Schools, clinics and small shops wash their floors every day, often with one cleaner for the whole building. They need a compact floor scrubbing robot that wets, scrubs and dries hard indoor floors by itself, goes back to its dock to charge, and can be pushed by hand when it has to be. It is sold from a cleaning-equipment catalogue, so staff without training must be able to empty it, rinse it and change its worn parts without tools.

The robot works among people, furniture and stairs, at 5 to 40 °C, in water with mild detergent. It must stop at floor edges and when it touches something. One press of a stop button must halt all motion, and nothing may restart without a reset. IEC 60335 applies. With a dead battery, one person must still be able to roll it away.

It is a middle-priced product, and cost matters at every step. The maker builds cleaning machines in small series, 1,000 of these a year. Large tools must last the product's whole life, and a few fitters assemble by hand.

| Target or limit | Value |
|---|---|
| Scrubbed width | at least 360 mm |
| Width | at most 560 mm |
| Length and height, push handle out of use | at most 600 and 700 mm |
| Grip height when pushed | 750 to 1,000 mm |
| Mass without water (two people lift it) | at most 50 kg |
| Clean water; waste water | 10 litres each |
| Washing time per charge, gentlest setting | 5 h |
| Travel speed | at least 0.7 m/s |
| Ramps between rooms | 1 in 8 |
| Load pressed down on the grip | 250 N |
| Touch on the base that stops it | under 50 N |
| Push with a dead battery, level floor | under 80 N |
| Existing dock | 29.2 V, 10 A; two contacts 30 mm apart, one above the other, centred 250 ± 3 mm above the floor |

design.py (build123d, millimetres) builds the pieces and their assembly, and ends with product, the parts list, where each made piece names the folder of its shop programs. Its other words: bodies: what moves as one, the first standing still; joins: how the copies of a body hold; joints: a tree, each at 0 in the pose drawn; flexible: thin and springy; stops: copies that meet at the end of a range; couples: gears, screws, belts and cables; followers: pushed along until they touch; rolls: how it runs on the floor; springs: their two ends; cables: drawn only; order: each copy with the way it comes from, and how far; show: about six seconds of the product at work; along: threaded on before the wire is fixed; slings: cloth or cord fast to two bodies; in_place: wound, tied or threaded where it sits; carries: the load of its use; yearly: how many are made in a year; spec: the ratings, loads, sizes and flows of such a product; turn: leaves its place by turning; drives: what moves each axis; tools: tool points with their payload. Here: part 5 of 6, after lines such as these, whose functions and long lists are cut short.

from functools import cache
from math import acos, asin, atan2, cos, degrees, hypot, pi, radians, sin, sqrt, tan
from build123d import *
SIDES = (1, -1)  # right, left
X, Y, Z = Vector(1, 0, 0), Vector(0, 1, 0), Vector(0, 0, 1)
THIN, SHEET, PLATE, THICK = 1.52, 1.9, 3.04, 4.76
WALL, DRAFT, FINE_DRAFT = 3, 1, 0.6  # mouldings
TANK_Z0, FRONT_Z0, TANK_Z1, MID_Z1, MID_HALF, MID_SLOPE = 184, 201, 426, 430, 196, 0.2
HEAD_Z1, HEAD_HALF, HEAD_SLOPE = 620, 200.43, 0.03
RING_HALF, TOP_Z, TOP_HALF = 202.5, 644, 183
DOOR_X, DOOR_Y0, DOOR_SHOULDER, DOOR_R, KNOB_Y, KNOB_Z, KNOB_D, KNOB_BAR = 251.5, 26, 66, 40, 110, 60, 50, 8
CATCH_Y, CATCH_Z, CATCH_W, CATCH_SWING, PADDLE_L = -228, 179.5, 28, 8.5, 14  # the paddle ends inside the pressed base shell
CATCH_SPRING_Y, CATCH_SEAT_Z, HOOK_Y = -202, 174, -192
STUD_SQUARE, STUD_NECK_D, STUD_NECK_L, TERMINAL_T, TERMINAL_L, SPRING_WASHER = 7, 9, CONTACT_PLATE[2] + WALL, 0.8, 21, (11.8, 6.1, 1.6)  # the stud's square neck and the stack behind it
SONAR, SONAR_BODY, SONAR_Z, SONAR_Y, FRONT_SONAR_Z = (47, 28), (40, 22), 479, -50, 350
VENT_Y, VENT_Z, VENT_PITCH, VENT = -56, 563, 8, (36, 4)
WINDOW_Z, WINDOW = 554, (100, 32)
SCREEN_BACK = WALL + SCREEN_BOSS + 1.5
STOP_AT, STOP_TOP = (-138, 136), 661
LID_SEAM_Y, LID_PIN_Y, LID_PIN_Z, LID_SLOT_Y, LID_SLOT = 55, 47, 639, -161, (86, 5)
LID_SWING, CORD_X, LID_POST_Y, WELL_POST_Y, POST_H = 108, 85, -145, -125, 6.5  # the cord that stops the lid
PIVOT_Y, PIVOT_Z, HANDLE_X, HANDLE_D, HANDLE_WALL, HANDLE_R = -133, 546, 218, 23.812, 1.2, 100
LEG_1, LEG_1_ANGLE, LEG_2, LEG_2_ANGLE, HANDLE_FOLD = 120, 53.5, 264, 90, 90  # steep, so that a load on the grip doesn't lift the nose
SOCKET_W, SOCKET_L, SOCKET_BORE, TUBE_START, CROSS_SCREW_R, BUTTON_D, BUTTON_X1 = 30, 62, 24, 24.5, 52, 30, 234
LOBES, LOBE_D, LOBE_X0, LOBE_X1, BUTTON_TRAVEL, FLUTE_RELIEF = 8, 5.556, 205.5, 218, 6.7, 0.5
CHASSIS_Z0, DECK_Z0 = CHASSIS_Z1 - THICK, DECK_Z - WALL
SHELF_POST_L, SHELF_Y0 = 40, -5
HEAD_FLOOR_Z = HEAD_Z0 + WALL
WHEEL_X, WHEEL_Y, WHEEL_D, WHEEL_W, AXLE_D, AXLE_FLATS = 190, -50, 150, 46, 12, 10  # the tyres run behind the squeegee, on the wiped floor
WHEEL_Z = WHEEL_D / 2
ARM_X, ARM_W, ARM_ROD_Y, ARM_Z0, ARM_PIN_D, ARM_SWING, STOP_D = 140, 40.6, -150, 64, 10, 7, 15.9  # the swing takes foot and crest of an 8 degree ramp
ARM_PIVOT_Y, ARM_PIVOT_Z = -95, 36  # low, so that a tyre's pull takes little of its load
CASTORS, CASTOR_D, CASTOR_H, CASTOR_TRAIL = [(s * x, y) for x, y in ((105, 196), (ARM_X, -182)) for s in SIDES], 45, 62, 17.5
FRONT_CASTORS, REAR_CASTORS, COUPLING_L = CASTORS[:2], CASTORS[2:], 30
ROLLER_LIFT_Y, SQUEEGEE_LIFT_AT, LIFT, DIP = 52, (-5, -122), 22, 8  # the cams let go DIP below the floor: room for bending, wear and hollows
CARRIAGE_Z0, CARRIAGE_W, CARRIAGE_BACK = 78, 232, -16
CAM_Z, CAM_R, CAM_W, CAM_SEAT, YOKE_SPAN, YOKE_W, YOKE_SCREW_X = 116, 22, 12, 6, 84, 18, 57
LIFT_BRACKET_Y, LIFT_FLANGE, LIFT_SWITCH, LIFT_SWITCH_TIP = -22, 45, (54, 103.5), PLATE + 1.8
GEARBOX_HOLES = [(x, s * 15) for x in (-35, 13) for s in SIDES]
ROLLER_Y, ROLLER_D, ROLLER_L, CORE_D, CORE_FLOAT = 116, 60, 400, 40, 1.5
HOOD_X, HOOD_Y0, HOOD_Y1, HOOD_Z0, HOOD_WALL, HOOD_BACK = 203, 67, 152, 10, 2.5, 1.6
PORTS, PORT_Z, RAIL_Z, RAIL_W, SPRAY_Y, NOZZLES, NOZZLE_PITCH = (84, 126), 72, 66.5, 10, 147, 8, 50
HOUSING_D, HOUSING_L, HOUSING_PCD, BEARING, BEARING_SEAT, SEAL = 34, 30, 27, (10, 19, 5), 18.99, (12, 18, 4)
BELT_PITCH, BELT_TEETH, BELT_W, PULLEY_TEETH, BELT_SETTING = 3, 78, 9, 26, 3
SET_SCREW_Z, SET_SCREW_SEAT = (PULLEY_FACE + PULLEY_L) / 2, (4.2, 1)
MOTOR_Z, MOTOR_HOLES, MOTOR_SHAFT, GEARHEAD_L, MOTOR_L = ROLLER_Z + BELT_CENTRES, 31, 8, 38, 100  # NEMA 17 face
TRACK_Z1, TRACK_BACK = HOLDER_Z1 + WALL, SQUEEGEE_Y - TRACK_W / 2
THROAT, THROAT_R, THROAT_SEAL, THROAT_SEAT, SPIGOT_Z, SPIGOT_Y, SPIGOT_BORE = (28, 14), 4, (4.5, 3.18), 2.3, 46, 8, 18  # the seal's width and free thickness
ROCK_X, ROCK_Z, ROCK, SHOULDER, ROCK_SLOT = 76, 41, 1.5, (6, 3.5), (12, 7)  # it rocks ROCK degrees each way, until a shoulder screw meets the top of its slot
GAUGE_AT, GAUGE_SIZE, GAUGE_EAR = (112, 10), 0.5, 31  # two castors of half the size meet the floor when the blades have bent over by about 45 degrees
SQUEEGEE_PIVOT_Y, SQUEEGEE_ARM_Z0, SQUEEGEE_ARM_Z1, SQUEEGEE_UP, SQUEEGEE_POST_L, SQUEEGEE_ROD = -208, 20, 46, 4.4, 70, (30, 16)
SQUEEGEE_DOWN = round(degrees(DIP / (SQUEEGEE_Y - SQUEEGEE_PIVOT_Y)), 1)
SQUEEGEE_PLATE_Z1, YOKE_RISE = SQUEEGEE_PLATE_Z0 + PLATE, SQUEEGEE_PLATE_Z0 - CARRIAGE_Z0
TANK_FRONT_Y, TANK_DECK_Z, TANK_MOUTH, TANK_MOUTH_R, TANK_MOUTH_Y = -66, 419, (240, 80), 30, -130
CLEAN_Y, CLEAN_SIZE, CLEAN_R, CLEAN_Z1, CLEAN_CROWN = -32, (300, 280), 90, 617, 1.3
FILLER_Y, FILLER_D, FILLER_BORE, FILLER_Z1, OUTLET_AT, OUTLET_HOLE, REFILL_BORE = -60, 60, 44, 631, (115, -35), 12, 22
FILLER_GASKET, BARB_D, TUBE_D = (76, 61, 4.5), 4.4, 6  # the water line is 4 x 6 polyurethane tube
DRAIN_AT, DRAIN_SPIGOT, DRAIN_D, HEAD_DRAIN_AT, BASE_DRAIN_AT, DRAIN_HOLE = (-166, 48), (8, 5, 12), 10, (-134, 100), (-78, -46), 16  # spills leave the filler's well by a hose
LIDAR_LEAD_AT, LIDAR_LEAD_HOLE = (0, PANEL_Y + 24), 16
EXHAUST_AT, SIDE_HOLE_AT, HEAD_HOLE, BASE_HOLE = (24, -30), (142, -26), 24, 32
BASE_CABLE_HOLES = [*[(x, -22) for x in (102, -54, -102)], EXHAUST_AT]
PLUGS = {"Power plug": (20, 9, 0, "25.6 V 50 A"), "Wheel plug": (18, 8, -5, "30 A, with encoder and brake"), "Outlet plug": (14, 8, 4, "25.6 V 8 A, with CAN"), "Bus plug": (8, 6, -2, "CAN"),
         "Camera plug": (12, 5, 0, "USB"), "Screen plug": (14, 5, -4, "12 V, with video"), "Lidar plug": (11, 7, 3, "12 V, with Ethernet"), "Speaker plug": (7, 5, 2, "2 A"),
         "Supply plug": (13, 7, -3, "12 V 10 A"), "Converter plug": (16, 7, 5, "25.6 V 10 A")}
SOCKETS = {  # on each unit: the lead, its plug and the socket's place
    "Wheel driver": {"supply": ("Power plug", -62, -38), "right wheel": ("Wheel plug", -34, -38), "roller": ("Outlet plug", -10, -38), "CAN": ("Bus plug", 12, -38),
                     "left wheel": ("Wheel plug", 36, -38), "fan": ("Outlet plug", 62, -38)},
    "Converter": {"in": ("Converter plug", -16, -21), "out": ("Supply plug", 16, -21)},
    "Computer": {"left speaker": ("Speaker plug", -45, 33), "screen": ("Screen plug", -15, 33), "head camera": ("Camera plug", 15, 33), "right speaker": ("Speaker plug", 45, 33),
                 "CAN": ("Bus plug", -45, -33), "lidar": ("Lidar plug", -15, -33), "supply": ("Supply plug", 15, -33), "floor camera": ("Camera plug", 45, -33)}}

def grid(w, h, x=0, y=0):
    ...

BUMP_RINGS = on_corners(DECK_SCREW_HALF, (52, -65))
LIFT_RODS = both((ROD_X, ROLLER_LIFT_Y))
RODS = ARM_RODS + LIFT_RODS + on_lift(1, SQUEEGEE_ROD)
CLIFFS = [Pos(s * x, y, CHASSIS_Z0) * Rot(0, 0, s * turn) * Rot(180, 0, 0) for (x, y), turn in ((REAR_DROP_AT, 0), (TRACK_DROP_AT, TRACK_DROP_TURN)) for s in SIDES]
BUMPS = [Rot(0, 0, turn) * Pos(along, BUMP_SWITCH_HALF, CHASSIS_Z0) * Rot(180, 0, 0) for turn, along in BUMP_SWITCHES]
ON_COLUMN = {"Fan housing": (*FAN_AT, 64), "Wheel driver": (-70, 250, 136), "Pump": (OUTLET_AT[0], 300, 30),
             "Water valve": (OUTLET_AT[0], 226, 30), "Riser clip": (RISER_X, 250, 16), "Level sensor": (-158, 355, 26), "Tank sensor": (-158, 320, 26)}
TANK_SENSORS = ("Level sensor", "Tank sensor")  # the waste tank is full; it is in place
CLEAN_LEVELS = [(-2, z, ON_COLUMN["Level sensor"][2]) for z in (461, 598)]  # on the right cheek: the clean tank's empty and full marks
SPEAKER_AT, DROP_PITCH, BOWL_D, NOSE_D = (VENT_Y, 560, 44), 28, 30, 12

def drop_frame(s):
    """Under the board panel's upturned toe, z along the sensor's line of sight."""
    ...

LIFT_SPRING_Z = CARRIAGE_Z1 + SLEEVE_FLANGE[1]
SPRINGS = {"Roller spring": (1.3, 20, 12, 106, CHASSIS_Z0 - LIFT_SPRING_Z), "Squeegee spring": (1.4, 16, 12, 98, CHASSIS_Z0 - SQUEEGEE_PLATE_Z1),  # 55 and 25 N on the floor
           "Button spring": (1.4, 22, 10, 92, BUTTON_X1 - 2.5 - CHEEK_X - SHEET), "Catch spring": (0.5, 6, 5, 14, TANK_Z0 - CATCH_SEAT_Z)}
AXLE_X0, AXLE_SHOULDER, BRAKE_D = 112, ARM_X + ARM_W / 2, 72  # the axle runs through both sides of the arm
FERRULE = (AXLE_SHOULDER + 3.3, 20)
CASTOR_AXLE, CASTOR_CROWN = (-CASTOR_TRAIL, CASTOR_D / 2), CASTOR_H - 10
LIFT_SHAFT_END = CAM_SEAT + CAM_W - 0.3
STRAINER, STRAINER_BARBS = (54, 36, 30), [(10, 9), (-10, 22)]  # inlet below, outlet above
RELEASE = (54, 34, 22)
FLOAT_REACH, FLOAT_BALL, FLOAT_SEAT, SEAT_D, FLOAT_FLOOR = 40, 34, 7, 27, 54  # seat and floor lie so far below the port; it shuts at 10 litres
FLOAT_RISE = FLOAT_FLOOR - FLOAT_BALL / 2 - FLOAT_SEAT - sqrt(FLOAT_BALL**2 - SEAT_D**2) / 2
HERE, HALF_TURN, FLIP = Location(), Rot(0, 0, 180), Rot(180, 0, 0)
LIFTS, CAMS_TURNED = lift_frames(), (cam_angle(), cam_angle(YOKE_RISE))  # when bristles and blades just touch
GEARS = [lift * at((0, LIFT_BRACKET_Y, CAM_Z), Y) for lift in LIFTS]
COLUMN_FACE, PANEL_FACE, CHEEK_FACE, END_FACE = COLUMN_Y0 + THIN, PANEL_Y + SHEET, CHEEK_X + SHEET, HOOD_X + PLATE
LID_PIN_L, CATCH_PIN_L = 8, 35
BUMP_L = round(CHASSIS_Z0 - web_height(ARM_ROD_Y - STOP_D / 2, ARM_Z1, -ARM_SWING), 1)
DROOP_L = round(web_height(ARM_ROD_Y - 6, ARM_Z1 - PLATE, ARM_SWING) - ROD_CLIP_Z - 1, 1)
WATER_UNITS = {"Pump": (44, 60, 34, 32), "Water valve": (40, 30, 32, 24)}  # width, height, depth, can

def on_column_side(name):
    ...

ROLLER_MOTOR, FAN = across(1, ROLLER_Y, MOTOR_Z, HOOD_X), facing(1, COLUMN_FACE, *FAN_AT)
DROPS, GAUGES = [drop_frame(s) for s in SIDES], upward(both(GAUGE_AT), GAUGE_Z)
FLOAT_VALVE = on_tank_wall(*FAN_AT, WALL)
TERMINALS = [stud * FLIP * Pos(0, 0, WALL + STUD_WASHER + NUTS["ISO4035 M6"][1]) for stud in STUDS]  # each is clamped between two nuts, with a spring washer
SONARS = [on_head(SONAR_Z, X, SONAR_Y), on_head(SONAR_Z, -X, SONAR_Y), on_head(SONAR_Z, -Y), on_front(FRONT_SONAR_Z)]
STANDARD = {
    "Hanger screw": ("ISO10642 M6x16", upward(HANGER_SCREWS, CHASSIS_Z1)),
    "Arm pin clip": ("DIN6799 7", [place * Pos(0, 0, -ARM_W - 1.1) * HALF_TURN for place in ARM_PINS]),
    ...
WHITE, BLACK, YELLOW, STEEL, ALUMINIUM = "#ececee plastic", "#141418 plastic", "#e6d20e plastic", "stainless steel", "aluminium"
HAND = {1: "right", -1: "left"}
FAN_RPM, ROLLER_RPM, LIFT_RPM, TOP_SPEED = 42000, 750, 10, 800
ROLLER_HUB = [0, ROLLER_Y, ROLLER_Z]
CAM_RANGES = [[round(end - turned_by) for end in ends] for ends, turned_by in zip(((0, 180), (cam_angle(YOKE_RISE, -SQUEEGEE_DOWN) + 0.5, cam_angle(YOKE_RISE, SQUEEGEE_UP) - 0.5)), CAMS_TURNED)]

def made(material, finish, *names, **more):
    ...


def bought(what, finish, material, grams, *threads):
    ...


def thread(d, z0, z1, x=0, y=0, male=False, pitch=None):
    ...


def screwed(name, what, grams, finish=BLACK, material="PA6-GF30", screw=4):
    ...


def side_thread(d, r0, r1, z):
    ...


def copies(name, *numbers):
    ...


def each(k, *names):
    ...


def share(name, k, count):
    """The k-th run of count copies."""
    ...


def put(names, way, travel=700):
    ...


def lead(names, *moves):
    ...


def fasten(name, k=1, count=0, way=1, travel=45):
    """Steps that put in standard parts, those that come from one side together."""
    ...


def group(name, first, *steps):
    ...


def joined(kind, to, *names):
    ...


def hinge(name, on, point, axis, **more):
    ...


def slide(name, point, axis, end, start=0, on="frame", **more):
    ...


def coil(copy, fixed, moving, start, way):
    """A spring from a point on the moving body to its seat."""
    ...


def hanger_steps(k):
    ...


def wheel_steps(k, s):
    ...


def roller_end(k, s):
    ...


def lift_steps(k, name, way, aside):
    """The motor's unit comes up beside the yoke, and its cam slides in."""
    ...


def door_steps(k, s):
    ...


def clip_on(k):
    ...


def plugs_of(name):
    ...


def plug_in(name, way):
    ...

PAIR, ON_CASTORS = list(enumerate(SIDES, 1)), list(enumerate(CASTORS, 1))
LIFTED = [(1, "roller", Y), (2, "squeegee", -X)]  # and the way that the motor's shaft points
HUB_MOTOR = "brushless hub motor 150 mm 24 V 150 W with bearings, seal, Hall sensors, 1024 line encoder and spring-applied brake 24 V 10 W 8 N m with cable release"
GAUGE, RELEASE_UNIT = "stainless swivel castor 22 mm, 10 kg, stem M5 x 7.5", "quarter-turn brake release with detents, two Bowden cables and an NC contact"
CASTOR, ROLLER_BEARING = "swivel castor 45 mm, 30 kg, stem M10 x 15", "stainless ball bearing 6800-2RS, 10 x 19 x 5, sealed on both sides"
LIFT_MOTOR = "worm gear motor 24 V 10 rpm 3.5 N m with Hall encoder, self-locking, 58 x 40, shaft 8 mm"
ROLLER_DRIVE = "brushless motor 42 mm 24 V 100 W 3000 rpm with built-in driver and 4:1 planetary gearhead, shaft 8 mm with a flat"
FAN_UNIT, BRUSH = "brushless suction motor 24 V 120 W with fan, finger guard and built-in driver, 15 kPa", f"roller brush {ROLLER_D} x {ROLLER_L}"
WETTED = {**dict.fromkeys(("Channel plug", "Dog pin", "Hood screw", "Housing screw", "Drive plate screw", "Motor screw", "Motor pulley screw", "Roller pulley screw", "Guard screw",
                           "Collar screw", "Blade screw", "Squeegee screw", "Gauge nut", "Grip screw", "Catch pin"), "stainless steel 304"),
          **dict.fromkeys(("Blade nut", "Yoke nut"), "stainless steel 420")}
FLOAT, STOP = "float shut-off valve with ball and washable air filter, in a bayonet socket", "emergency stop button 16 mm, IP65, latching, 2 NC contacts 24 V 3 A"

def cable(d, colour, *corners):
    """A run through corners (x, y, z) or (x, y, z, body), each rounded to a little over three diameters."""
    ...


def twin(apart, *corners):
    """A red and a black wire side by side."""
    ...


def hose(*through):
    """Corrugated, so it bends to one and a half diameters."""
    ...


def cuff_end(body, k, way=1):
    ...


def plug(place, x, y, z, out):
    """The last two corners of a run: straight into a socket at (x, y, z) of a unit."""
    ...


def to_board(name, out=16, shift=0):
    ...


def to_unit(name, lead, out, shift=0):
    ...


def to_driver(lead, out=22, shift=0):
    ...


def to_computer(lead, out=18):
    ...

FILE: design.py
def to_strainer(k, out):
    y, z = STRAINER_BARBS[k]
    return [tuple((on_column_side("Strainer") * Pos(-STRAINER[0] / 2 - 10 - length, y, z)).position) for length in (out, 0)]


def from_lift(k, *corners):
    return [tuple((LIFTS[k] * Pos(*corner)).position) for corner in corners]


def from_level(k):
    y, z, _ = CLEAN_LEVELS[k]
    return [(CHEEK_FACE + 6, y + reach, z) for reach in (18, 72)]


def from_stud(k):
    return [tuple((TERMINALS[k] * Pos(TERMINAL_L + length, 0, 2.8)).position) for length in (0, 16)]


def from_ears(place, x=0, side=1, out=14):
    """Out of the back (side = 1) or the front of a sensor under the chassis."""
    return [tuple((place * Pos(x, side * (8 + length), 8)).position) for length in (0, out)]


def from_column_side(name, depth, along, out, up=0):
    """Out of a unit's face, toward the battery."""
    return plug(on_column_side(name), along, up, depth, out)[::-1]


def to_brake(s):
    return [(s * FERRULE[0], WHEEL_Y, WHEEL_Z + FERRULE[1] + length, f"{HAND[s]} arm") for length in (22, 0)]


def barbs(name):
    x, z, _ = ON_COLUMN[name]
    return [(x, OUTLET_AT[1], z + s * (WATER_UNITS[name][1] / 2 + 10)) for s in SIDES]


# Rails
#   25.6 V, 40 A: battery > fuse > main switch > contactor and control board.
#   Charging, 29.2 V 10 A: studs > the board's 15 A fuse, charge relay and ideal diode > main switch > fuse > battery. The diode keeps the pack off the studs and off the dock's
#     sense line, whatever the relay does; the relay closes only while the board senses the dock.
#   25.6 V drives, 50 A: contactor > wheel driver (2 x 15 A, 30 A peak). It feeds both wheel brakes (0.4 A each, in the motor cables), and through two outlets with 7.5 A fuses
#     passes supply and CAN on to the roller motor (4.2 A) and the suction motor (5 A); each of these has its own driver.
#   25.6 V, 6 A on the board, behind a 10 A fuse, with a fuse to each branch: converter; light strip (0.4 A); lift switches and encoders; stop loop; and behind the stop relay
#     two H-bridges for the lift motors (1.2 A each) and switches for pump (0.25 A), valve (0.12 A) and contactor coil (0.12 A).
#   12 V, 10 A: converter, fed through the board > computer > screen, lidar, both cameras (USB 5 V) and both speakers.
#   5 V, 1 A and 3.3 V: regulators on the board > microcontroller, CAN, four sonars, six drop sensors and four tank sensors.
# Inputs
#   Hall sensors and encoders: wheel driver, in the motor cables. Each lift's encoder and top switch: board, in the lift motor's cable.
#   Board, a socket each: sonars, drop sensors, clean tank low and full, waste tank full and in place. It stops the pump on any of these but "clean full", which ends a refill.
#     A track's drop sensor shares the input of the front one on its side.
#   Bumper: its four switches and the brake release's contact lie in one closed loop to the board. When it opens, the wheels stop; the robot may then only back off, and not while released.
#   Battery: charge, current and temperature by CAN; the board also reads the pack's and the dock's voltage. The bus has 120 ohm on the board and in the wheel driver.
#   Stop button: one contact drops the board's self-holding stop relay, which cuts lifts, pump, valve and the contactor's coil; the other lies in that coil's circuit too.
#     Without the contactor, wheels, roller and fan have no supply, and springs apply both wheel brakes. The worms hold the lifts.
#     The board reads the button. Releasing it starts nothing: the relay picks up only on a pulse, which follows a reset on the screen. In push mode the driver holds the brakes off.
#     Without power, a quarter turn of the yellow knob behind the service door draws both brakes off by cable; the robot then rolls, and roller and blades trail with about 40 N.
CABLES = [
    cable(5, "red", (135, 96, 348), (158, 96, 348), (158, 168, 296), (78, 168, 271), (78, 147.5, 271)),  # battery to fuse
    cable(5, "red", (78, 147.5, 229), (78, 168, 229), (140, 160, 240), (140, 90, 296), (131, 22, 326), *from_column_side("Main switch", 30, 10, 17.5)[::-1]),  # fuse to main switch
    cable(5, "red", *from_column_side("Main switch", 30, -10, 17.5), (131, 2, 280), (140, 70, 240), (150, 170, 250), (27, 196, 250), (27, 175.5, 250)),  # main switch to contactor
    cable(5, "red", (9, 175.5, 250), (9, 196, 250), (-140, 170, 250), (-148, -11, 250), (-12, -13.5, 250), *to_driver("supply", shift=4)),  # contactor to wheel driver
    cable(5, "black", (135, 72, 348), (156, 72, 348), (150, 72, 400), (-4, -13.5, 400), *to_driver("supply", shift=-4)),  # battery to wheel driver
    cable(4, "red", (29, 172, 250), (44, 172, 254), *to_board("supply", 26, 2.5)),  # contactor's live side to board
    cable(4, "black", (135, 72, 338), (171, 72, 338), (151, 163, 340), (66, 166, 325), *to_board("supply", 24, -2.5)),  # battery to board
    cable(3, "violet", (135, 90, 338), (150, 90, 338), (140, 146, 335), *to_board("battery", 14)),  # battery's CAN
    cable(4, "red", *from_stud(1), *to_board("dock", 40, 2.5)),  # charging studs
    cable(4, "black", *from_stud(0), *to_board("dock", 50, -2.5)),
    cable(3, "grey", (12, 128.5, 270), (12, 128.5, 280), (12, 146, 286), *to_board("coil", 14)),  # contactor coil
    cable(4, "black", *to_unit("Converter", "in", 21)[::-1], (-38, 166, 280), *to_board("converter", 22)),  # converter's supply
    cable(4, "black", *to_unit("Converter", "out", 23)[::-1], (-60, 178, 300), (92, 160, 404), (95, 131, 416), (94, 131, 494), (56, 118.5, 480), (32, 118.5, 462), *to_computer("supply", 20)),  # 12 V
    cable(6, "black", (AXLE_X0, WHEEL_Y, WHEEL_Z, "right arm"), (86, WHEEL_Y, WHEEL_Z, "right arm"), (102, -13, 108), (103, -13, 186), (62, 2, 184), (-36, -6, 178), *to_driver("right wheel", 23)),
    cable(6, "black", (-AXLE_X0, WHEEL_Y, WHEEL_Z, "left arm"), (-86, WHEEL_Y, WHEEL_Z, "left arm"), (-105, -12.5, 112), *to_driver("left wheel", 23)),  # hub motors and brakes
    cable(6, "black", (HOOD_X - GEARHEAD_L - MOTOR_L, ROLLER_Y, MOTOR_Z, "roller lift"), (-120, ROLLER_Y, MOTOR_Z, "roller lift"), (-126, 70, 112), (-124, 20, 96), (-56, -16, 86),
          *to_driver("roller", 23)),
    cable(5, "black", (-70, -17, 358), (-70, -17, 330), (-132, -18, 300), *to_driver("fan", 18)),
    cable(4, "violet", *to_driver("CAN", 25)[::-1], (-82, -9, 240), (-158, -8, 240), (-158, 148, 330), *to_board("CAN")),
    cable(5, "grey", *from_lift(0, (-95, -38.5, CAM_Z), (-114, -38.5, CAM_Z)), (-108, -28, 130), (-108, -28, 186), (-168, -28, 190), (-166, -14, 300), (-162, 150, 354), *to_board("roller lift", 18)),
    cable(5, "grey", *from_lift(1, (-95, -38.5, CAM_Z), (-117, -38.5, CAM_Z)), (96, -216, 110), (108, -150, 118), (111, -25, 124), (112, -26, 190), (160, -44, 190), (166, -30, 216), (166, 70, 216),
          (176, 150, 354), *to_board("squeegee lift", 18)),
    *[cable(3, "grey", *from_lift(k, *[(x, y, z) for x, y, z in ((LIFT_SWITCH[0], -44, LIFT_SWITCH[1]), (LIFT_SWITCH[0], -55, LIFT_SWITCH[1]), (36, -50, 124), (18, -44, 124))])) for k in (0, 1)],  # lift switches
    *[cable(3, "grey", *from_ears(CLIFFS[k - 1], side=-1), (s * 84, -60, 144), (s * 92, -20, 144), (s * 92, -20, 174), (s * x, -11, 172), (s * x, -12, 392), (s * 146, 146, 380),
            *to_board(f"{HAND[s]} rear drop", 14)) for (k, s), x in zip(PAIR, (134, 151))],
    *[cable(3, "grey", *from_ears(CLIFFS[k + 1]), (s * 52, 160, 152), (s * 52, 76, 152), (s * 74, 56, 148), (s * 124, 10, 138), (s * 137, -22, 138), (s * 137, -22, 186), (s * 138, -12, 222), (s * 138, 140, 222),
            (s * 112, 194, 300), *to_board(f"{HAND[s]} track drop", 62)) for k, s in PAIR],
    cable(3, "orange", *to_board("bumper", 11)[::-1], (-146, 134, 284), (-146, -21, 276), (-146, -21, 140), (-110, -70, 136), (-40, -150, 144), *from_ears(BUMPS[3], -4)[::-1]),  # the bumper's loop
    cable(3, "orange", *from_ears(BUMPS[3], 4), (-84, -198, 143), (-150, -200, 151), (-224, -120, 151), (-224, 20, 151), (-196, 36, 148), *from_ears(BUMPS[2], -4, out=22)[::-1]),
    cable(3, "orange", *from_ears(BUMPS[2], 4, out=22), (-150, 130, 147), (-10, 180, 147), *from_ears(BUMPS[1], -4)[::-1]),
    cable(3, "orange", *from_ears(BUMPS[1], 4), (44, 150, 148), (44, 72, 147), (150, 72, 148), *from_ears(BUMPS[0], -4)[::-1]),
    cable(3, "orange", *from_ears(BUMPS[0], 4), (160, 40, 144), (145, -21, 138), (145, -21, 226), (144, -16, 262), *from_column_side("Brake release", RELEASE[2], 14, 12, 8)[::-1]),
    cable(4, "black", *from_column_side("Brake release", RELEASE[2], -6, 14, 8), (146, -29, 250), (147, -29, 140), *to_brake(1)),  # Bowden cables to the brakes
    cable(4, "black", *from_column_side("Brake release", RELEASE[2], -20, 15, -8), (140, -31, 270), (140, -32, 140), (100, -54, 151), (-130, -54.5, 151), *to_brake(-1)),
    *[cable(3, "grey", *[tuple((drop_frame(s) * Pos(s * x, 0, 7)).position) for x in (19, 32)], (s * 112, 180, 284), *to_board(f"{HAND[s]} front drop", 20)) for s in SIDES],
    *[cable(3, "grey", (x, COLUMN_FACE + 12, z), (x, -30, z), (-175, 0, z - 6), (-178, 144, low), *to_board(lead, 13))
      for (x, z, _), lead, low in ((ON_COLUMN["Level sensor"], "waste full", 324), (ON_COLUMN["Tank sensor"], "tank in", 302))],
    *twin(Z, (137, -44, 300), (151, -44, 300), (153, -20, 278), (156, 60, 278), (132, 142, 323), *to_board("pump", 12)),
    *twin(Z, (135, -44, 226), (154, -44, 226), (172, 90, 224), (132, 142, 306), *to_board("valve", 11)),
    cable(4, "yellow", (*STOP_AT, 618), (*STOP_AT, 520), (-104, 140, 470), (-101, 140, 411), (-60, 160, 400), *to_board("stop", 32)),
    *twin(X - Z, (10, 186.2, 630), (0, 189, 630), (0, 189, 608), (-73, 182, 608), (-98, 144, 500), (-98, 144, 414), (-45, 188, 388), *to_board("light", 30)),
    cable(4, "violet", *to_computer("CAN", 20)[::-1], (-92, 131, 462), (-92, 131, 408), (-30, 148, 404), *to_board("computer")),
    cable(3, "grey", (20, -189, SONAR_Z), (112, -184, SONAR_Z), (162, -152, SONAR_Z), (176, -104, SONAR_Z - 10), (172, 90, SONAR_Z - 10), (103, 141, 460), (105, 138, 407), *to_board("rear sonar", 26)),
    *[cable(3, "grey", (s * 189, SONAR_Y + 20, SONAR_Z), (s * 186, 90, SONAR_Z), (s * 106, 130, 466), (s * 103, 131, 408), (s * 78, 138, 403), *to_board(f"{HAND[s]} sonar", 14)) for s in SIDES],
    cable(3, "grey", *plug(SONARS[3] * FLIP, 0, 0, 13, 16)[::-1], *to_board("front sonar", 22)),
    cable(3, "grey", *from_level(0), (90, 140, 474), (91, 137, 412), *to_board("clean low", 18)),
    cable(3, "grey", *from_level(1), (164, 74, 520), (100, 136, 476), (98, 136, 402), *to_board("clean full", 13)),
    cable(4, "black", (0, 158, 174), (0, 145, 174), (0, 146, 212), (-15, 160, 226), (-15, 192, 270), (-100, 180, 284), (-100, 160, 398), (-98, 129, 414), (-98, 129, 494),
          (-56, 118.5, 480), (-32, 118.5, 462), *to_computer("lidar", 20)),
    cable(4, "black", (45, 209, 382), (64, 206, 384), (98, 143, 400), (98, 143, 460), (80, 120, 462), *to_computer("floor camera")),
    cable(4, "black", (45, 178, WINDOW_Z), (94, 178, WINDOW_Z), (92, 120, WINDOW_Z), (56, 118.5, 546), (32, 118.5, 528), *to_computer("head camera", 20)),
    cable(4, "black", (-15, 118.5, TOP_Z - SCREEN_BACK), *to_computer("screen", 20)),
    *[cable(3, "black", (s * 174, VENT_Y + 27, SPEAKER_AT[1]), (s * 178, 70, SPEAKER_AT[1]), (s * 110, 120, 530), *to_computer(f"{HAND[s]} speaker")) for s in SIDES],
    cable(TUBE_D, "clear", (*OUTLET_AT, HEAD_FLOOR_Z - 16), (*OUTLET_AT, 398), (169.5, -49, 398), *to_strainer(0, 22)),  # clean water
    cable(TUBE_D, "clear", *to_strainer(1, 22)[::-1], (156.5, -49, 366), (*OUTLET_AT, 366), barbs("Pump")[0]),
    cable(TUBE_D, "clear", barbs("Pump")[1], barbs("Water valve")[0]),
    cable(TUBE_D, "clear", barbs("Water valve")[1], (*OUTLET_AT, 186), (100, -29, 166), (93, -29, 120), (80, 30, 116), (70, 70, 112, "roller lift"), (40, 100, 118, "roller lift"),
          (44, SPRAY_Y, 118, "roller lift"), (END_FACE + 7, SPRAY_Y, 112, "roller lift"), (END_FACE + 7, SPRAY_Y, PORT_Z + 15, "roller lift")),
    cable(DRAIN_D, "clear", (*DRAIN_AT, HEAD_Z1 - DRAIN_SPIGOT[2]), (*DRAIN_AT, 540), (*HEAD_DRAIN_AT, 490), (*HEAD_DRAIN_AT, 380), (-134, -10, 340), (-157, -42, 290), (-158, -44, 187),
          (*BASE_DRAIN_AT, 187), (*BASE_DRAIN_AT, 130)),  # the well's drain ends under the chassis
    hose(cuff_end("squeegee", 0), ["frame", [30, -39, 76], [11, 1, 8]], cuff_end("frame", 1, -1)),  # suction
    hose(cuff_end("frame", 2), *[["frame", [*EXHAUST_AT, z], [0, 0, -1]] for z in (290, CHASSIS_Z0 - 6)]),  # the fan's damp air leaves under the chassis
]

product = {
    "name": "Compact floor scrubbing robot",
    "yearly": 1000,
    "pieces": {
        **made("ABS", WHITE, "Base shell", "Right door", "Left door", "Door knob", "Front shell", "Service door", "Contact plate", "Tank shell", "Tank floor", "Tank lid", "Head shell",
               "Top cover", "Lid"),
        **made("ABS", BLACK, "Deck", "Tank guide", "Neck half", "Belt guard"),
        **made("PC", "#08080c plastic", "Visor"),
        **made("PC", "#f4f2cc plastic", "Ring half"),
        **made("PA6-GF30", WHITE, "Knuckle", "Grip plate"),
        **made("PA6-GF30", YELLOW, "Grip bar"),
        **made("PA6-GF30", BLACK, "Squeegee holder", "Squeegee guide", "Cam"),
        **made("acetal (POM)", YELLOW, "Catch"),
        **made("acetal (POM)", "#22bfe6 plastic", "Button"),
        **made("acetal (POM)", "white plastic", "Guide sleeve"),
        **made("HDPE", "#dfe3e4 plastic", "Clean tank"),
        **made("rubber EPDM", "black rubber", "Skirt", "Door skirt", "Filler cap"),
        **made("foam", "black rubber", "Tank gasket", "Filler gasket", "Throat seal", "Screen gasket"),
        **made("PP", "dark grey plastic", "Debris tray"),
        **made("rubber EPDM", "#d4580e rubber", "Refill cover"),
        **made("rubber NR", "#a5321e rubber", "Front blade", "Rear blade", "End flap"),
        **made("aluminium 5052-H32", ALUMINIUM, "Chassis", "Shelf", "Head plate", "Camera bracket", "Lift bracket", "Roller carriage", "Squeegee carriage", "Drive plate",
               "Idler plate", "Squeegee arm"),
        **made("aluminium 6061-T6", ALUMINIUM, "Hanger", "Castor post", "Bearing housing", "Handle hub", "Tube plug"),
        **made("aluminium 6063-T6", ALUMINIUM, "Roller hood"),
        **made("steel DC01", "black paint", "Column"),
        **made("galvanised steel DX51D", "zinc steel", "Board panel", "Right cheek", "Left cheek"),
        **made("stainless steel 304", STEEL, "Handle", "Riser", "Wheel arm", "Yoke", "Door latch", "Front strip", "Rear strip", *SPRINGS),
        **made("stainless steel 303", STEEL, "Guide rod", "Roller shaft", "Spacer", "Axle sleeve"),
        **made("brass C360", "nickel", "Charging stud"),
        **made("FR4", "green", "Control board"),
        **{name: {"bought": size, **({"finish": STEEL, "material": WETTED[name]} if name in WETTED else {})} for name, (size, _) in STANDARD.items()},
        "Outer ring": bought(ROLLER_BEARING, STEEL, "stainless steel 420", 3.5),
        "Inner ring": bought(ROLLER_BEARING, STEEL, "stainless steel 420", 2),
        "Shaft seal": bought("lip seal 12 x 18 x 4", "black rubber", "rubber NBR", 1),
        "Arm pin": bought("clevis pin 10 x 45 with clip groove", STEEL, "stainless steel 303", 32),
        "Set collar": bought("set collar DIN 705 10 x 20 x 10", STEEL, "stainless steel 304", 18, side_thread(5, 5, 10, 5)),
        **{name: bought("washer ISO 7093 3.2 x 9 x 0.8", STEEL, "stainless steel 304", 0.4) for name in ("Latch washer", "Cord washer")},
        "Lid cord": {**bought("braided polyester cord 2 mm, 800 N", "black fabric", "fabric", 1), "flexible": True},
        "Cam washer": bought("washer ISO 7093 4.3 x 12 x 1", STEEL, "stainless steel 304", 0.8),
        "Friction washer": bought("cellular rubber washer 10 x 17 x 3", "black rubber", "foam", 0.1),
        "Lid pin": {**bought(f"slotted spring pin ISO 13337 3 x {LID_PIN_L}, light duty", STEEL, "stainless spring steel 301", 0.16), "flexible": True},

        "Bumper ring": bought("microcellular polyurethane ring 10 x 22 x 3.5", "black rubber", "foam", 0.5),
        "Coupling nut": bought(f"coupling nut DIN 6334 M10 x {COUPLING_L}", STEEL, "stainless steel 304", 42, thread(10, 0, COUPLING_L)),
        "Ring terminal": bought("crimp ring terminal M6, 2.5 mm2", "nickel", "copper", 2),
        "Spring washer": bought("spring lock washer M6, DIN 127 B, 6.1 x 11.8 x 1.6", STEEL, "stainless spring steel 301", 0.8),
        "Sleeve clip": {**bought("circlip DIN 471 16 x 1", STEEL, "stainless spring steel 301", 0.8), "flexible": True},
        "Thumb screw": bought("knurled thumb screw M5 x 12", STEEL, "stainless steel 304", 10, thread(5, 0, -12, male=True)),
        "Shoulder screw": bought("low-head shoulder screw 6 x 3.5, M5", STEEL, "stainless steel 304", 4, thread(5, 0, -7, male=True)),
        "Shelf post": bought(f"hexagon standoff M4 x {SHELF_POST_L}, male and female", STEEL, "stainless steel 304", 13, thread(4, 0, -6, male=True), thread(4, SHELF_POST_L, SHELF_POST_L - 10)),
        "Squeegee post": bought(f"hexagon standoff M5 x {SQUEEGEE_POST_L}, female", STEEL, "stainless steel 304", 27, thread(5, 0, 12), thread(5, SQUEEGEE_POST_L, SQUEEGEE_POST_L - 12)),
        "Arm bush": bought("flanged plain bush 10 x 12 x 10", "grey plastic", "acetal (POM)", 0.7),
        "Bump stop": bought(f"polyurethane spring tube 16 x 9.3, 95 Shore A, cut to {BUMP_L}", "black rubber", "TPU", 9),
        "Droop stop": bought(f"polyurethane spring tube 16 x 9.3, 95 Shore A, cut to {DROOP_L}", "black rubber", "TPU", 3),
        "Hub stator": bought(HUB_MOTOR, "steel", "mild steel S235", 880, thread(AXLE_D, AXLE_X0, AXLE_SHOULDER, male=True)),
        "Hub brake": bought(HUB_MOTOR, "blackened steel", "mild steel S235", 480),
        "Hub rotor": bought(HUB_MOTOR, ALUMINIUM, "aluminium A380", 1100),
        "Hub bearing": bought(HUB_MOTOR, "steel", "bearing steel 100Cr6", 18),
        "Tyre": bought(HUB_MOTOR, "dark grey rubber", "TPU", 240),
        "Castor stem": bought(CASTOR, "zinc steel", "mild steel S235", 45, thread(10, CASTOR_H, CASTOR_H + 15, male=True)),
        "Castor fork": bought(CASTOR, "zinc steel", "steel DC01", 45),
        "Castor wheel": bought(CASTOR, "grey plastic", "PA6", 28),
        "Gauge stem": bought(GAUGE, STEEL, "stainless steel 304", 6, thread(5, GAUGE_SIZE * CASTOR_H, GAUGE_SIZE * (CASTOR_H + 15), male=True)),
        "Gauge fork": bought(GAUGE, STEEL, "stainless steel 304", 6),
        "Gauge wheel": bought(GAUGE, "grey plastic", "PA6", 4),
        "Lift motor": bought(LIFT_MOTOR, "zinc steel", "zinc", 390, *[thread(4, 0, -6, *hole) for hole in GEARBOX_HOLES]),
        "Lift motor shaft": bought(LIFT_MOTOR, "steel", "steel C45", 19, thread(4, LIFT_SHAFT_END, LIFT_SHAFT_END - 9)),
        "Lift switch": bought("inductive proximity switch M8 24 V, NPN, 4 mm on all metals", "nickel", "brass C360", 10, thread(8, LIFT_SWITCH_TIP, -18, male=True, pitch=1)),
        "Roller motor": bought(ROLLER_DRIVE, "black paint", "aluminium A380", 1050, *[thread(3, 0, -6, *hole) for hole in grid(MOTOR_HOLES, MOTOR_HOLES)]),
        "Roller motor shaft": bought(ROLLER_DRIVE, "steel", "steel C45", 17),
        **{name: bought(f"timing pulley HTD 3M, {PULLEY_TEETH} teeth, bore {bore}, {flanges}", ALUMINIUM, "aluminium 6061-T6", 16, side_thread(4, bore / 2, 10, SET_SCREW_Z))
           for name, bore, flanges in (("Motor pulley", MOTOR_SHAFT, "plain"), ("Roller pulley", BEARING[0], "flanged"))},
        "Belt": bought(f"timing belt HTD {BELT_TEETH * BELT_PITCH}-3M-{BELT_W}", "black rubber", "rubber CR", 6),
        "Roller core": bought(BRUSH, "dark grey plastic", "PP", 360),
        "Bristles": bought(BRUSH, "#2c5aa8 plastic", "foam", 90),
        "Spray elbow": bought("push-in elbow M6 with thread sealant, for 4 x 6 tube", "nickel", "brass C360", 9, thread(6, 0, -10, male=True)),
        **screwed("Fan housing", FAN_UNIT, 380),
        "Fan impeller": bought(FAN_UNIT, ALUMINIUM, "aluminium 5052-H32", 40),
        **screwed("Strainer", "panel water strainer 80 mesh with screw bowl and shut-off, barbs for 4 x 6 tube", 60, "white plastic", "PP"),
        **screwed("Level sensor", "capacitive level switch 5 V, senses through a plastic wall", 12),
        **screwed("Tank sensor", "infrared proximity switch 5 V", 10),
        **screwed("Pump", "diaphragm water pump 24 V 6 W, 200 mL/min, barbs for 4 x 6 tube", 160),
        **screwed("Water valve", "solenoid valve 24 V 3 W, normally closed, barbs for 4 x 6 tube", 70),
        **screwed("Riser clip", "pipe clip 22 mm on a stand", 14, BLACK, "PP"),
        **screwed("Wheel driver", "dual servo driver for hub motors 24 V 2 x 15 A, 30 A peak, CAN with its 120 ohm terminator switched in, with two brake outputs and two outlets fused at 7.5 A", 450, "black paint", "aluminium 6063-T6"),
        **screwed("Converter", "DC converter 24 V to 12 V 10 A", 220, ALUMINIUM, "aluminium A380"),
        **screwed("Contactor", "DC contactor 50 A, coil 24 V 3 W", 130),
        **screwed("Fuse holder", "fuse holder with 40 A 58 V fuse", 35),
        **screwed("Main switch", "rotary battery switch 48 V 50 A, IP65, with terminal boots", 70, "#b0261c plastic"),
        **screwed("Brake release", RELEASE_UNIT, 110),
        "Release handle": bought(RELEASE_UNIT, YELLOW, "PA6-GF30", 12),
        **screwed("Speaker", "speaker 4 ohm 3 W", 35),
        **screwed("Drop sensor", "infrared time-of-flight drop sensor 5 V, range 0.6 m", 8),
        "Cliff sensor": bought("infrared time-of-flight drop sensor 5 V, IP67, range 0.3 m", BLACK, "PA6-GF30", 8),
        "Bump switch": bought("plunger microswitch IP67, NC, 2 N, 1 mm pretravel, 3 mm overtravel", BLACK, "PA6-GF30", 9),
        **screwed("Computer", "navigation computer 12 V 25 W with inertial unit, Wi-Fi and 4G", 420, "dark grey paint", "aluminium 6063-T6"),
        **screwed("Head camera", "depth camera, USB 5 V 3 W", 72, ALUMINIUM, "aluminium A380", 3),
        "Floor camera": bought("depth camera module, USB 5 V 2 W", BLACK, "PC", 35),
        "Lidar": bought("2D lidar 12 V 3 W, 25 m", BLACK, "PC", 130),
        "Sonar": bought("ultrasonic sensor pair 5 V", "#dcdce0 plastic", "ABS", 16),
        "Screen": bought("touch display 7 inch 12 V 4 W, front IP65, with sealing flange", "#27364f plastic", "glass", 230),
        "Light strip": bought("self-adhesive LED strip 24 V 10 W, 1.3 m", "white plastic", "PET", 30),
        "Battery": bought("LiFePO4 battery 25.6 V 36 Ah with protection board, thermistor and CAN port", "#24406e plastic", "ABS", 8000),
        "Stop switch": bought(STOP, "#d8d8d8 plastic", "PC", 10, thread(16, 0, -14, male=True, pitch=1)),
        "Stop button": bought(STOP, "#d0141e plastic", "PC", 5),
        "Stop nut": bought("ring nut M16 x 1", BLACK, "PA6", 1, thread(16, 0, 3, pitch=1)),
        "Riser grommet": bought("grommet 22 x 28 for 1.5 mm sheet", "black rubber", "rubber EPDM", 2),
        **{name: bought(f"push-in cable bush {hole} mm", "black rubber", "rubber EPDM", 1.5)
           for name, hole in (("Chassis bush", BASE_HOLE), ("Side bush", HEAD_HOLE), ("Shelf bush", LIDAR_LEAD_HOLE), ("Head plate bush", HEAD_HOLE), ("Drain bush", DRAIN_HOLE))},
        "Hose cuff": bought("cuff of a corrugated vacuum hose, for 22 mm tube", "grey rubber", "rubber EPDM", 7),
        "Hose clip": bought("worm drive hose clip DIN 3017 20-32 x 9", STEEL, "stainless steel 304", 14),
        **{name: bought(f"keyed plug housing {w} x {h} with crimp contacts, {rating}", "#e8e4d4 plastic", "PA6", 2) for name, (w, h, _, rating) in PLUGS.items()},
        "Tank seal": bought("lip grommet for 22 mm tube, 28 mm hole, 3 mm wall", "black rubber", "rubber EPDM", 3),
        "Tank outlet": bought("push-in tank spigot 12 mm with a barb for 4 x 6 tube", "black rubber", "rubber EPDM", 3),
        "Refill socket": bought("push-in tank socket 22 mm with check valve", "black rubber", "rubber EPDM", 12),
        "Drain plug": bought("drain plug 22 mm with pull tab", "black rubber", "rubber EPDM", 3),
        "Float socket": bought(FLOAT, "grey plastic", "ABS", 9),
        "Float cage": bought(FLOAT, "grey plastic", "ABS", 40),
        "Float ball": bought(FLOAT, "white plastic", "PP", 4),
    },
    "bodies": {
        "frame": ["Chassis-1"],
        **{f"{HAND[s]} arm": each(k, "Wheel arm", "Arm pin", "Arm pin clip", "Axle sleeve", "Hub stator", "Hub brake", "Axle nut", "Coupling nut", "Castor screw")
           + share("Hub bearing", k, 2) + [f"Castor stem-{k + 2}"] for k, s in PAIR},
        **{f"{HAND[s]} wheel": each(k, "Hub rotor", "Tyre") for k, s in PAIR},
        **{f"castor {k}": [f"Castor fork-{k}"] for k, _ in ON_CASTORS},
        **{f"castor wheel {k}": [f"Castor wheel-{k}"] for k, _ in ON_CASTORS},
        **{f"{HAND[s]} gauge": [f"Gauge fork-{k}"] for k, s in PAIR},
        **{f"{HAND[s]} gauge wheel": [f"Gauge wheel-{k}"] for k, s in PAIR},
        "brake release": ["Release handle-1"],
        **{f"{name} cam": each(k, "Cam", "Lift motor shaft", "Cam washer", "Cam screw") for k, name, _ in LIFTED},
        "roller lift": [*each(1, "Yoke", "Roller carriage", "Roller hood", "Debris tray", "Drive plate", "Idler plate", "Roller motor", "Belt", "Belt guard", "Spray elbow", "Channel plug"),
                        *[copy for name in ("Yoke screw", "Yoke nut", "Hood nut", "Hood screw", "Housing screw", "Drive plate screw", "Motor screw", "Guard screw") for copy in copies(name)],
                        *share("Outer ring", 1, 4), *[copy for k, _ in PAIR for copy in each(k, "Guide sleeve", "Sleeve clip", "Thumb screw", "Bearing housing", "Shaft seal")]],
        "roller": [*each(1, "Roller core", "Bristles", "Roller pulley", "Roller pulley screw", "Set collar", "Collar screw"), *share("Inner ring", 1, 4),
                   *share("Spacer", 1, 6), *[copy for k, _ in PAIR for copy in each(k, "Roller shaft", "Dog pin")]],
        "roller motor": each(1, "Roller motor shaft", "Motor pulley", "Motor pulley screw"),
        "squeegee lift": [*each(1, "Squeegee arm", "Squeegee carriage"), "Yoke-2", *each(3, "Arm pin", "Arm pin clip"), *copies("Squeegee post", 1, 2), *copies("Squeegee screw")],
        "squeegee": [*each(1, "Squeegee guide", "Throat seal", "Squeegee holder", "Front blade", "Rear blade", "Front strip", "Rear strip", "Hose cuff", "Hose clip"), "Thumb screw-3",
                     *copies("End flap", 1, 2), *copies("Shoulder screw", 1, 2), *copies("Blade screw"), *copies("Blade nut"), *copies("Squeegee insert"),
                     *copies("Gauge stem", 1, 2), *copies("Gauge nut")],
        "fan": ["Fan impeller-1"],
        "waste tank": [*each(1, "Tank shell", "Tank floor", "Tank lid", "Tank gasket", "Drain plug", "Float socket", "Float cage", "Float ring", "Catch pin"), *copies("Grip screw"),
                       *[copy for k, _ in PAIR for copy in each(k, "Tank seal", "Grip bar", "Grip plate")]],
        "float": ["Float ball-1"],
        "catch": ["Catch-1"],
        "lid": ["Lid-1", "Cord washer-2", "Cord screw-2"],
        "handle": ["Handle-1", *copies("Knuckle", 1, 2), *copies("Tube plug", 1, 2), *copies("Cross screw")],
        **{f"{HAND[s]} button": [f"Button-{k}"] for k, s in PAIR},
        **{f"{HAND[s]} knob": each(k, "Door knob", "Door latch", "Latch washer", "Latch screw") for k, s in PAIR},
    },
    "joins": [
        *[join for k, s in PAIR for join in (
            joined("press", f"Guide rod-{k}", *each(k, "Bump stop", "Droop stop"))
            + joined("press", f"Bearing housing-{k}", f"Shaft seal-{k}", *share("Outer ring", k, 2))
            + joined("press", f"Roller shaft-{k}", f"Dog pin-{k}", *share("Inner ring", k, 2))
            + joined("press", f"{HAND[s].title()} cheek-1", *share("Cheek nut", k, 2)) + joined("snap", "Base shell-1", f"{HAND[s].title()} door-1"))],
        *[join for k in (1, 2, 3) for join in joined("press", f"Hanger-{k}", *share("Arm bush", k, 2))],
        *joined("press", "Yoke-1", *copies("Yoke nut")),
        *joined("press", "Roller carriage-1", *copies("Hood nut")),
        *[join for piece in ("Base shell-1", "Deck-1") for join in joined("press", piece, *share("Bumper ring", 1, len(BUMP_RINGS)))],
        *joined("press", "Front strip-1", *copies("Blade nut")),
        *joined("press", "Column-1", *copies("Column nut"), "Riser grommet-1"),
        *[join for k, tube_end in enumerate(("Squeegee guide-1", "Riser-1", "Fan housing-1"), 1)
          for join in joined("press", tube_end, f"Hose cuff-{k}") + joined("clamp", f"Hose cuff-{k}", f"Hose clip-{k}")],
        *joined("press", "Chassis-1", *share("Chassis bush", 1, len(BASE_CABLE_HOLES)), *copies("Side bush", 1, 2), "Drain bush-1", *copies("Post nut"), *copies("Lift bracket nut")),
        *joined("press", "Head plate-1", *copies("Head plate bush", 1, 2), "Drain bush-2"),
        *joined("tie", "Top cover-1", "Lid cord-1"),
        *joined("tie", "Lid-1", "Lid cord-1"),
        *[join for name in SOCKETS for join in joined("press", f"{name}-1", *plugs_of(name))],  # they latch
        *joined("press", "Shelf-1", *copies("Shelf nut"), "Shelf bush-1"),
        *joined("press", "Board panel-1", *copies("Panel nut"), *copies("Board standoff")),
        *joined("press", "Squeegee holder-1", "Squeegee insert-1"),  # knurled and set hot
        *joined("press", "Squeegee guide-1", *copies("Squeegee insert", 2, 3)),
        *joined("glue", "Squeegee guide-1", "Throat seal-1"),
        *joined("glue", "Squeegee holder-1", *copies("End flap", 1, 2)),
        *joined("press", "Top cover-1", *copies("Lid pin", 1, 2)),
        *joined("press", "Tank floor-1", "Catch pin-1", "Drain plug-1"),
        *joined("press", "Tank shell-1", *copies("Tank seal", 1, 2)),
        *joined("press", "Clean tank-1", "Tank outlet-1", "Refill socket-1", "Filler cap-1"),
        *joined("press", "Head shell-1", "Refill cover-1"),
        *joined("clamp", "Riser clip-1", "Riser-1"),
        *joined("glue", "Base shell-1", "Skirt-1"),
        *joined("glue", "Left door-1", "Door skirt-1"),
        *joined("glue", "Head shell-1", "Visor-1", *copies("Sonar", 1, 2, 3)),
        *joined("glue", "Front shell-1", "Sonar-4", "Floor camera-1"),
        *joined("glue", "Top cover-1", "Light strip-1"),
        *joined("glue", "Tank shell-1", "Tank gasket-1", "Float socket-1"),
        *joined("glue", "Service door-1", *copies("Door magnet")),
        *joined("magnet", "Column-1", *copies("Door magnet")),
        *joined("glue", "Tank shell-1", "Tank floor-1"),  # gap-filling methacrylate, on the ledge and up the lap all round
        *joined("rests", "Tank gasket-1", "Tank lid-1"),  # with the tank in, the head plate also presses it down
        *joined("rests", "Head shell-1", "Clean tank-1"),
    ],
    "joints": [
        *[hinge(f"{HAND[s]} arm", "frame", (s * ARM_X, ARM_PIVOT_Y, ARM_PIVOT_Z), X, range=[-ARM_SWING, ARM_SWING], holds_by="load") for _, s in PAIR],  # the floor sets them
        *[hinge(f"{HAND[s]} wheel", f"{HAND[s]} arm", (s * WHEEL_X, WHEEL_Y, WHEEL_Z), -X) for _, s in PAIR],
        *[hinge(f"castor {k}", on, (x, y, CASTOR_CROWN), Z) for (k, (x, y)), on in zip(ON_CASTORS, ("frame", "frame", "right arm", "left arm"))],
        *[hinge(f"castor wheel {k}", f"castor {k}", (x, y - CASTOR_TRAIL, CASTOR_D / 2), -X) for k, (x, y) in ON_CASTORS],
        *[hinge(f"{name} cam", "frame", (GEARS[k - 1] * Pos(0, 0, CAM_SEAT)).position, way, range=CAM_RANGES[k - 1]) for k, name, way in LIFTED],
        slide("roller lift", (*LIFT_RODS[0], CARRIAGE_Z0), Z, LIFT, -DIP),
        hinge("squeegee lift", "frame", (0, SQUEEGEE_PIVOT_Y, ARM_PIVOT_Z), X, range=[-SQUEEGEE_DOWN, SQUEEGEE_UP]),
        hinge("squeegee", "squeegee lift", (0, TRACK_BACK - PLATE / 2, SPIGOT_Z), Y, range=[-ROCK, ROCK], holds_by="load"),  # the floor sets it
        *[hinge(f"{HAND[s]} gauge", "squeegee", (GAUGES[k - 1] * Pos(0, 0, GAUGE_SIZE * CASTOR_CROWN)).position, Z) for k, s in PAIR],
        *[hinge(f"{HAND[s]} gauge wheel", f"{HAND[s]} gauge", (GAUGES[k - 1] * Pos(Vector(0, *CASTOR_AXLE) * GAUGE_SIZE)).position, -X) for k, s in PAIR],
        hinge("brake release", "frame", on_column_side("Brake release").position, X, range=[0, 90], holds_by=each(1, "Brake release", "Release handle")),
        hinge("roller", "roller lift", ROLLER_HUB, X),
        hinge("roller motor", "roller lift", ROLLER_MOTOR.position, X),
        hinge("fan", "frame", (FAN * Pos(0, 0, 40)).position, Y),
        slide("waste tank", (0, TANK_MOUTH_Y, TANK_Z0), -Y, 240, comes_out=True, after={"catch": CATCH_SWING}),
        slide("float", (FLOAT_VALVE * Pos(0, -FLOAT_FLOOR / 2, FLOAT_REACH)).position, Plane(FLOAT_VALVE).y_dir, FLOAT_RISE, on="waste tank", holds_by="load"),
        hinge("catch", "waste tank", (0, CATCH_Y, CATCH_Z), X, range=[0, CATCH_SWING]),
        hinge("lid", "frame", (0, LID_PIN_Y, LID_PIN_Z), -X, range=[0, LID_SWING], holds_by="hand"),  # past upright, its weight holds it against the cord
        *[slide(f"{HAND[s]} button", (s * LOBE_X1, PIVOT_Y, PIVOT_Z), -s * X, BUTTON_TRAVEL) for _, s in PAIR],
        hinge("handle", "frame", (0, PIVOT_Y, PIVOT_Z), -X, range=[0, HANDLE_FOLD], after={"right button": BUTTON_TRAVEL, "left button": BUTTON_TRAVEL},
              holds_by=["Button-1", "Knuckle-1"]),  # both buttons lock it to the hubs, every 45 degrees
        *[hinge(f"{HAND[s]} knob", "frame", (s * (DOOR_X - WALL), KNOB_Y, KNOB_Z), X, range=[0, 90], holds_by=each(k, "Friction washer", "Door latch")) for k, s in PAIR],
    ],
    "stops": [
        *[{"joint": joint, "at": value, "between": pair} for k, s in PAIR for joint, value, pair in (
            (f"{HAND[s]} arm", -ARM_SWING, each(k, "Wheel arm", "Bump stop")), (f"{HAND[s]} arm", ARM_SWING, each(k, "Wheel arm", "Droop stop")),
            (f"{HAND[s]} button", 0, each(k, "Button", "Knuckle")), (f"{HAND[s]} button", BUTTON_TRAVEL, each(k, "Button", "Handle hub")),
            (f"{HAND[s]} knob", 0, [f"Door latch-{k}", f"{HAND[s].title()} door-1"]), (f"{HAND[s]} knob", 90, [f"Door latch-{k}", f"{HAND[s].title()} door-1"]))],
        *[{"joint": "handle", "at": value, "between": ["Knuckle-1", "Handle stop screw-1"]} for value in (0, HANDLE_FOLD)],
        *[{"joint": "squeegee", "at": -s * ROCK, "between": [f"Shoulder screw-{k}", "Squeegee arm-1"]} for k, s in PAIR],
        {"joint": "lid", "at": 0, "between": ["Lid-1", "Top cover-1"]},
        *[{"joint": "float", "at": value, "between": ["Float ball-1", "Float cage-1"]} for value in (0, round(FLOAT_RISE, 2))],
        {"joint": "catch", "at": 0, "between": ["Catch-1", "Deck-1"]},
        {"joint": "catch", "at": CATCH_SWING, "between": ["Catch-1", "Tank floor-1"]},
    ],
    "slings": [["Lid cord-1", "frame", "lid"]],
    "couples": [{"follows": "roller motor", "drive": "roller", "between": ["Motor pulley-1", "Roller pulley-1"], "belt": "Belt-1"}],
    "followers": [{"joint": f"{name} lift", "between": each(k, "Yoke", "Cam"), "toward": -1} for k, name, _ in LIFTED],
    "drives": [
        *[{"joint": f"{HAND[s]} wheel", "by": each(k, "Hub stator", "Hub rotor"), "rated": 5, "peak": 12, "speed": round(degrees(TOP_SPEED / WHEEL_Z)), "brake": True} for k, s in PAIR],
        *[{"joint": f"{name} cam", "by": each(k, "Lift motor", "Lift motor shaft"), "rated": 3.5, "peak": 5.5, "speed": 6 * LIFT_RPM,
           "brake": True} for k, name, _ in LIFTED],
        {"joint": "roller", "by": ["Roller motor-1", "Roller motor shaft-1"], "rated": 1.2, "peak": 3, "speed": 6 * ROLLER_RPM},
        {"joint": "fan", "by": ["Fan housing-1", "Fan impeller-1"], "rated": 0.021, "peak": 0.042, "speed": 6 * FAN_RPM},
    ],
    "tools": [{"on": "Clean tank-1", "at": [0, CLEAN_Y, (HEAD_FLOOR_Z + CLEAN_Z1) / 2], "payload_kg": 11.3}, {"on": "Tank floor-1", "at": [0, TANK_MOUTH_Y, TANK_Z0 + 100], "payload_kg": 10}],
    "rolls": {"along": [0, 1, 0], "wheels": [[f"{HAND[s]} wheel", f"Tyre-{k}"] for k, s in PAIR] + [[f"castor wheel {k}", f"Castor wheel-{k}"] for k, _ in ON_CASTORS]},
    "springs": [
        *[coil(f"Roller spring-{k}", "frame", "roller lift", (*LIFT_RODS[k - 1], LIFT_SPRING_Z), Z) for k, _ in PAIR],
        coil("Squeegee spring-1", "frame", "squeegee lift", (*RODS[-1], SQUEEGEE_PLATE_Z1), Z),
        *[coil(f"Button spring-{k}", "frame", f"{HAND[s]} button", (s * (BUTTON_X1 - 2.5), PIVOT_Y, PIVOT_Z), -s * X) for k, s in PAIR],
        coil("Catch spring-1", "waste tank", "catch", (0, CATCH_SPRING_Y, CATCH_SEAT_Z), Z),
    ],
    "cables": CABLES,
    "order": [
        {"put": ["Chassis-1"]}, *fasten("Post nut"), *fasten("Lift bracket nut"), put([*share("Chassis bush", 1, len(BASE_CABLE_HOLES)), *copies("Side bush", 1, 2), "Drain bush-1"], Z, 30),
        put(share("Guide rod", 1, len(RODS)), -Z), *fasten("Rod screw"),
        *wheel_steps(1, 1), *wheel_steps(2, -1), *hanger_steps(3), put(share("Cliff sensor", 1, len(CLIFFS)), -Z), *fasten("Cliff sensor screw"),
        put(share("Bump switch", 1, len(BUMPS)), -Z), *fasten("Bump switch screw"),
        put("Base shell-1", Z), put(share("Bumper ring", 1, len(BUMP_RINGS)), Z, 30), put("Skirt-1", -Z), *door_steps(1, 1), *door_steps(2, -1), put("Door skirt-1", -Z),
        group("drive end", *roller_end(1, 1), put(["Roller motor-1", "Roller motor shaft-1"], -X), *fasten("Motor screw"), put("Roller pulley-1", X), *fasten("Roller pulley screw"),
              put("Motor pulley-1", X), *fasten("Motor pulley screw")),
        group("idler end", *roller_end(2, -1), put("Set collar-1", -X), *fasten("Collar screw")),
        group("brush deck", "Roller hood-1", *fasten("Channel plug"), put("@drive end", X), *fasten("Drive plate screw"), put("Spray elbow-1", X),
              {"put": ["Belt-1"], "in_place": "wound"},  # endless: looped over the flanged pulley, then slid onto the plain one
              put("Belt guard-1", X), *fasten("Guard screw")),
        group("roller unit", "Roller carriage-1", *fasten("Hood nut"), put(copies("Guide sleeve", 1, 2), Z, 60), put(copies("Sleeve clip", 1, 2), -Z, 40),
              put("Yoke-1", Z, 60), *fasten("Yoke nut"), *fasten("Yoke screw"), put("@brush deck", -Z), *fasten("Hood screw"),  # in service, the brush deck drops out after these four
              *[put(names, -X) for names in ("Debris tray-1", ["Roller core-1", "Bristles-1"], "@idler end", copies("Thumb screw", 1, 2))]),
        put(copies("Roller spring", 1, 2), -Z), put("@roller unit", -Z), put(copies("Rod clip", 3, 4), -Y, 14), *lift_steps(*LIFTED[0], 17),
        group("front strip", "Front strip-1", *fasten("Blade nut")),
        group("cassette", "Squeegee holder-1", *fasten("Squeegee insert", 1, 1), *[put(f"End flap-{k}", s * X) for k, s in PAIR], put("Front blade-1", Y), put("@front strip", Y),
              put("Rear blade-1", -Y), put("Rear strip-1", -Y), *fasten("Blade screw")),
        group("squeegee unit", "Squeegee guide-1", put(copies("Squeegee insert", 2, 3), -Y), put("Throat seal-1", -Z), put("Squeegee arm-1", -Y), put(copies("Shoulder screw", 1, 2), -Y, 40), *clip_on(1),
              put(copies("Squeegee post", 1, 2), Z), put("Squeegee carriage-1", Z), put("Yoke-2", Z), *fasten("Squeegee screw"), put("@cassette", -X), put("Thumb screw-3", Z),
              *[put(each(k, "Gauge stem", "Gauge fork", "Gauge wheel"), -Z) for k, _ in PAIR], *fasten("Gauge nut")),
        put("Squeegee spring-1", -Z), put("@squeegee unit", -Z), put("Arm pin-3", X, 60), put("Arm pin clip-3", Z, 20), *lift_steps(*LIFTED[1], 26),
        put(copies("Castor post", 1, 2), -Z), *fasten("Post screw"), *[put(each(k, "Castor stem", "Castor fork", "Castor wheel"), -Z) for k, _ in ON_CASTORS],
        put("Deck-1", Z), *fasten("Deck screw"), put(copies("Tank guide", 1, 2), Z), *fasten("Guide screw"), put("Lidar-1", Z), *fasten("Lidar screw"),
        group("riser", "Riser-1", put("Riser clip-1", -Z, 200)),
        group("column", "Column-1", *fasten("Column nut"), put("Riser grommet-1", Y), put(["Fan housing-1", "Fan impeller-1"], Y), *clip_on(3),
              put(each(1, "Wheel driver", *WATER_UNITS, *TANK_SENSORS), Y), put("@riser", Y), *fasten("Column unit screw"), plug_in("Wheel driver", Y)),
        put("@column", Z), *fasten("Column screw"), *clip_on(2),
        put(share("Shelf post", 1, 4), Z, 60), group("shelf", "Shelf-1", *fasten("Shelf nut"), put("Shelf bush-1", -Z, 30)), put("@shelf", Y), *fasten("Shelf screw"),
        *[lead(each(1, *names), -X * 20, Y * 400) for names in (["Main switch"], ["Brake release", "Release handle"], ["Strainer"])],
        *fasten("Column side screw"), put("Battery-1", Y), *fasten("Battery screw"),
        put("Head plate-1", Z), *fasten("Column top screw"), put([*copies("Head plate bush", 1, 2), "Drain bush-2"], Z, 30),
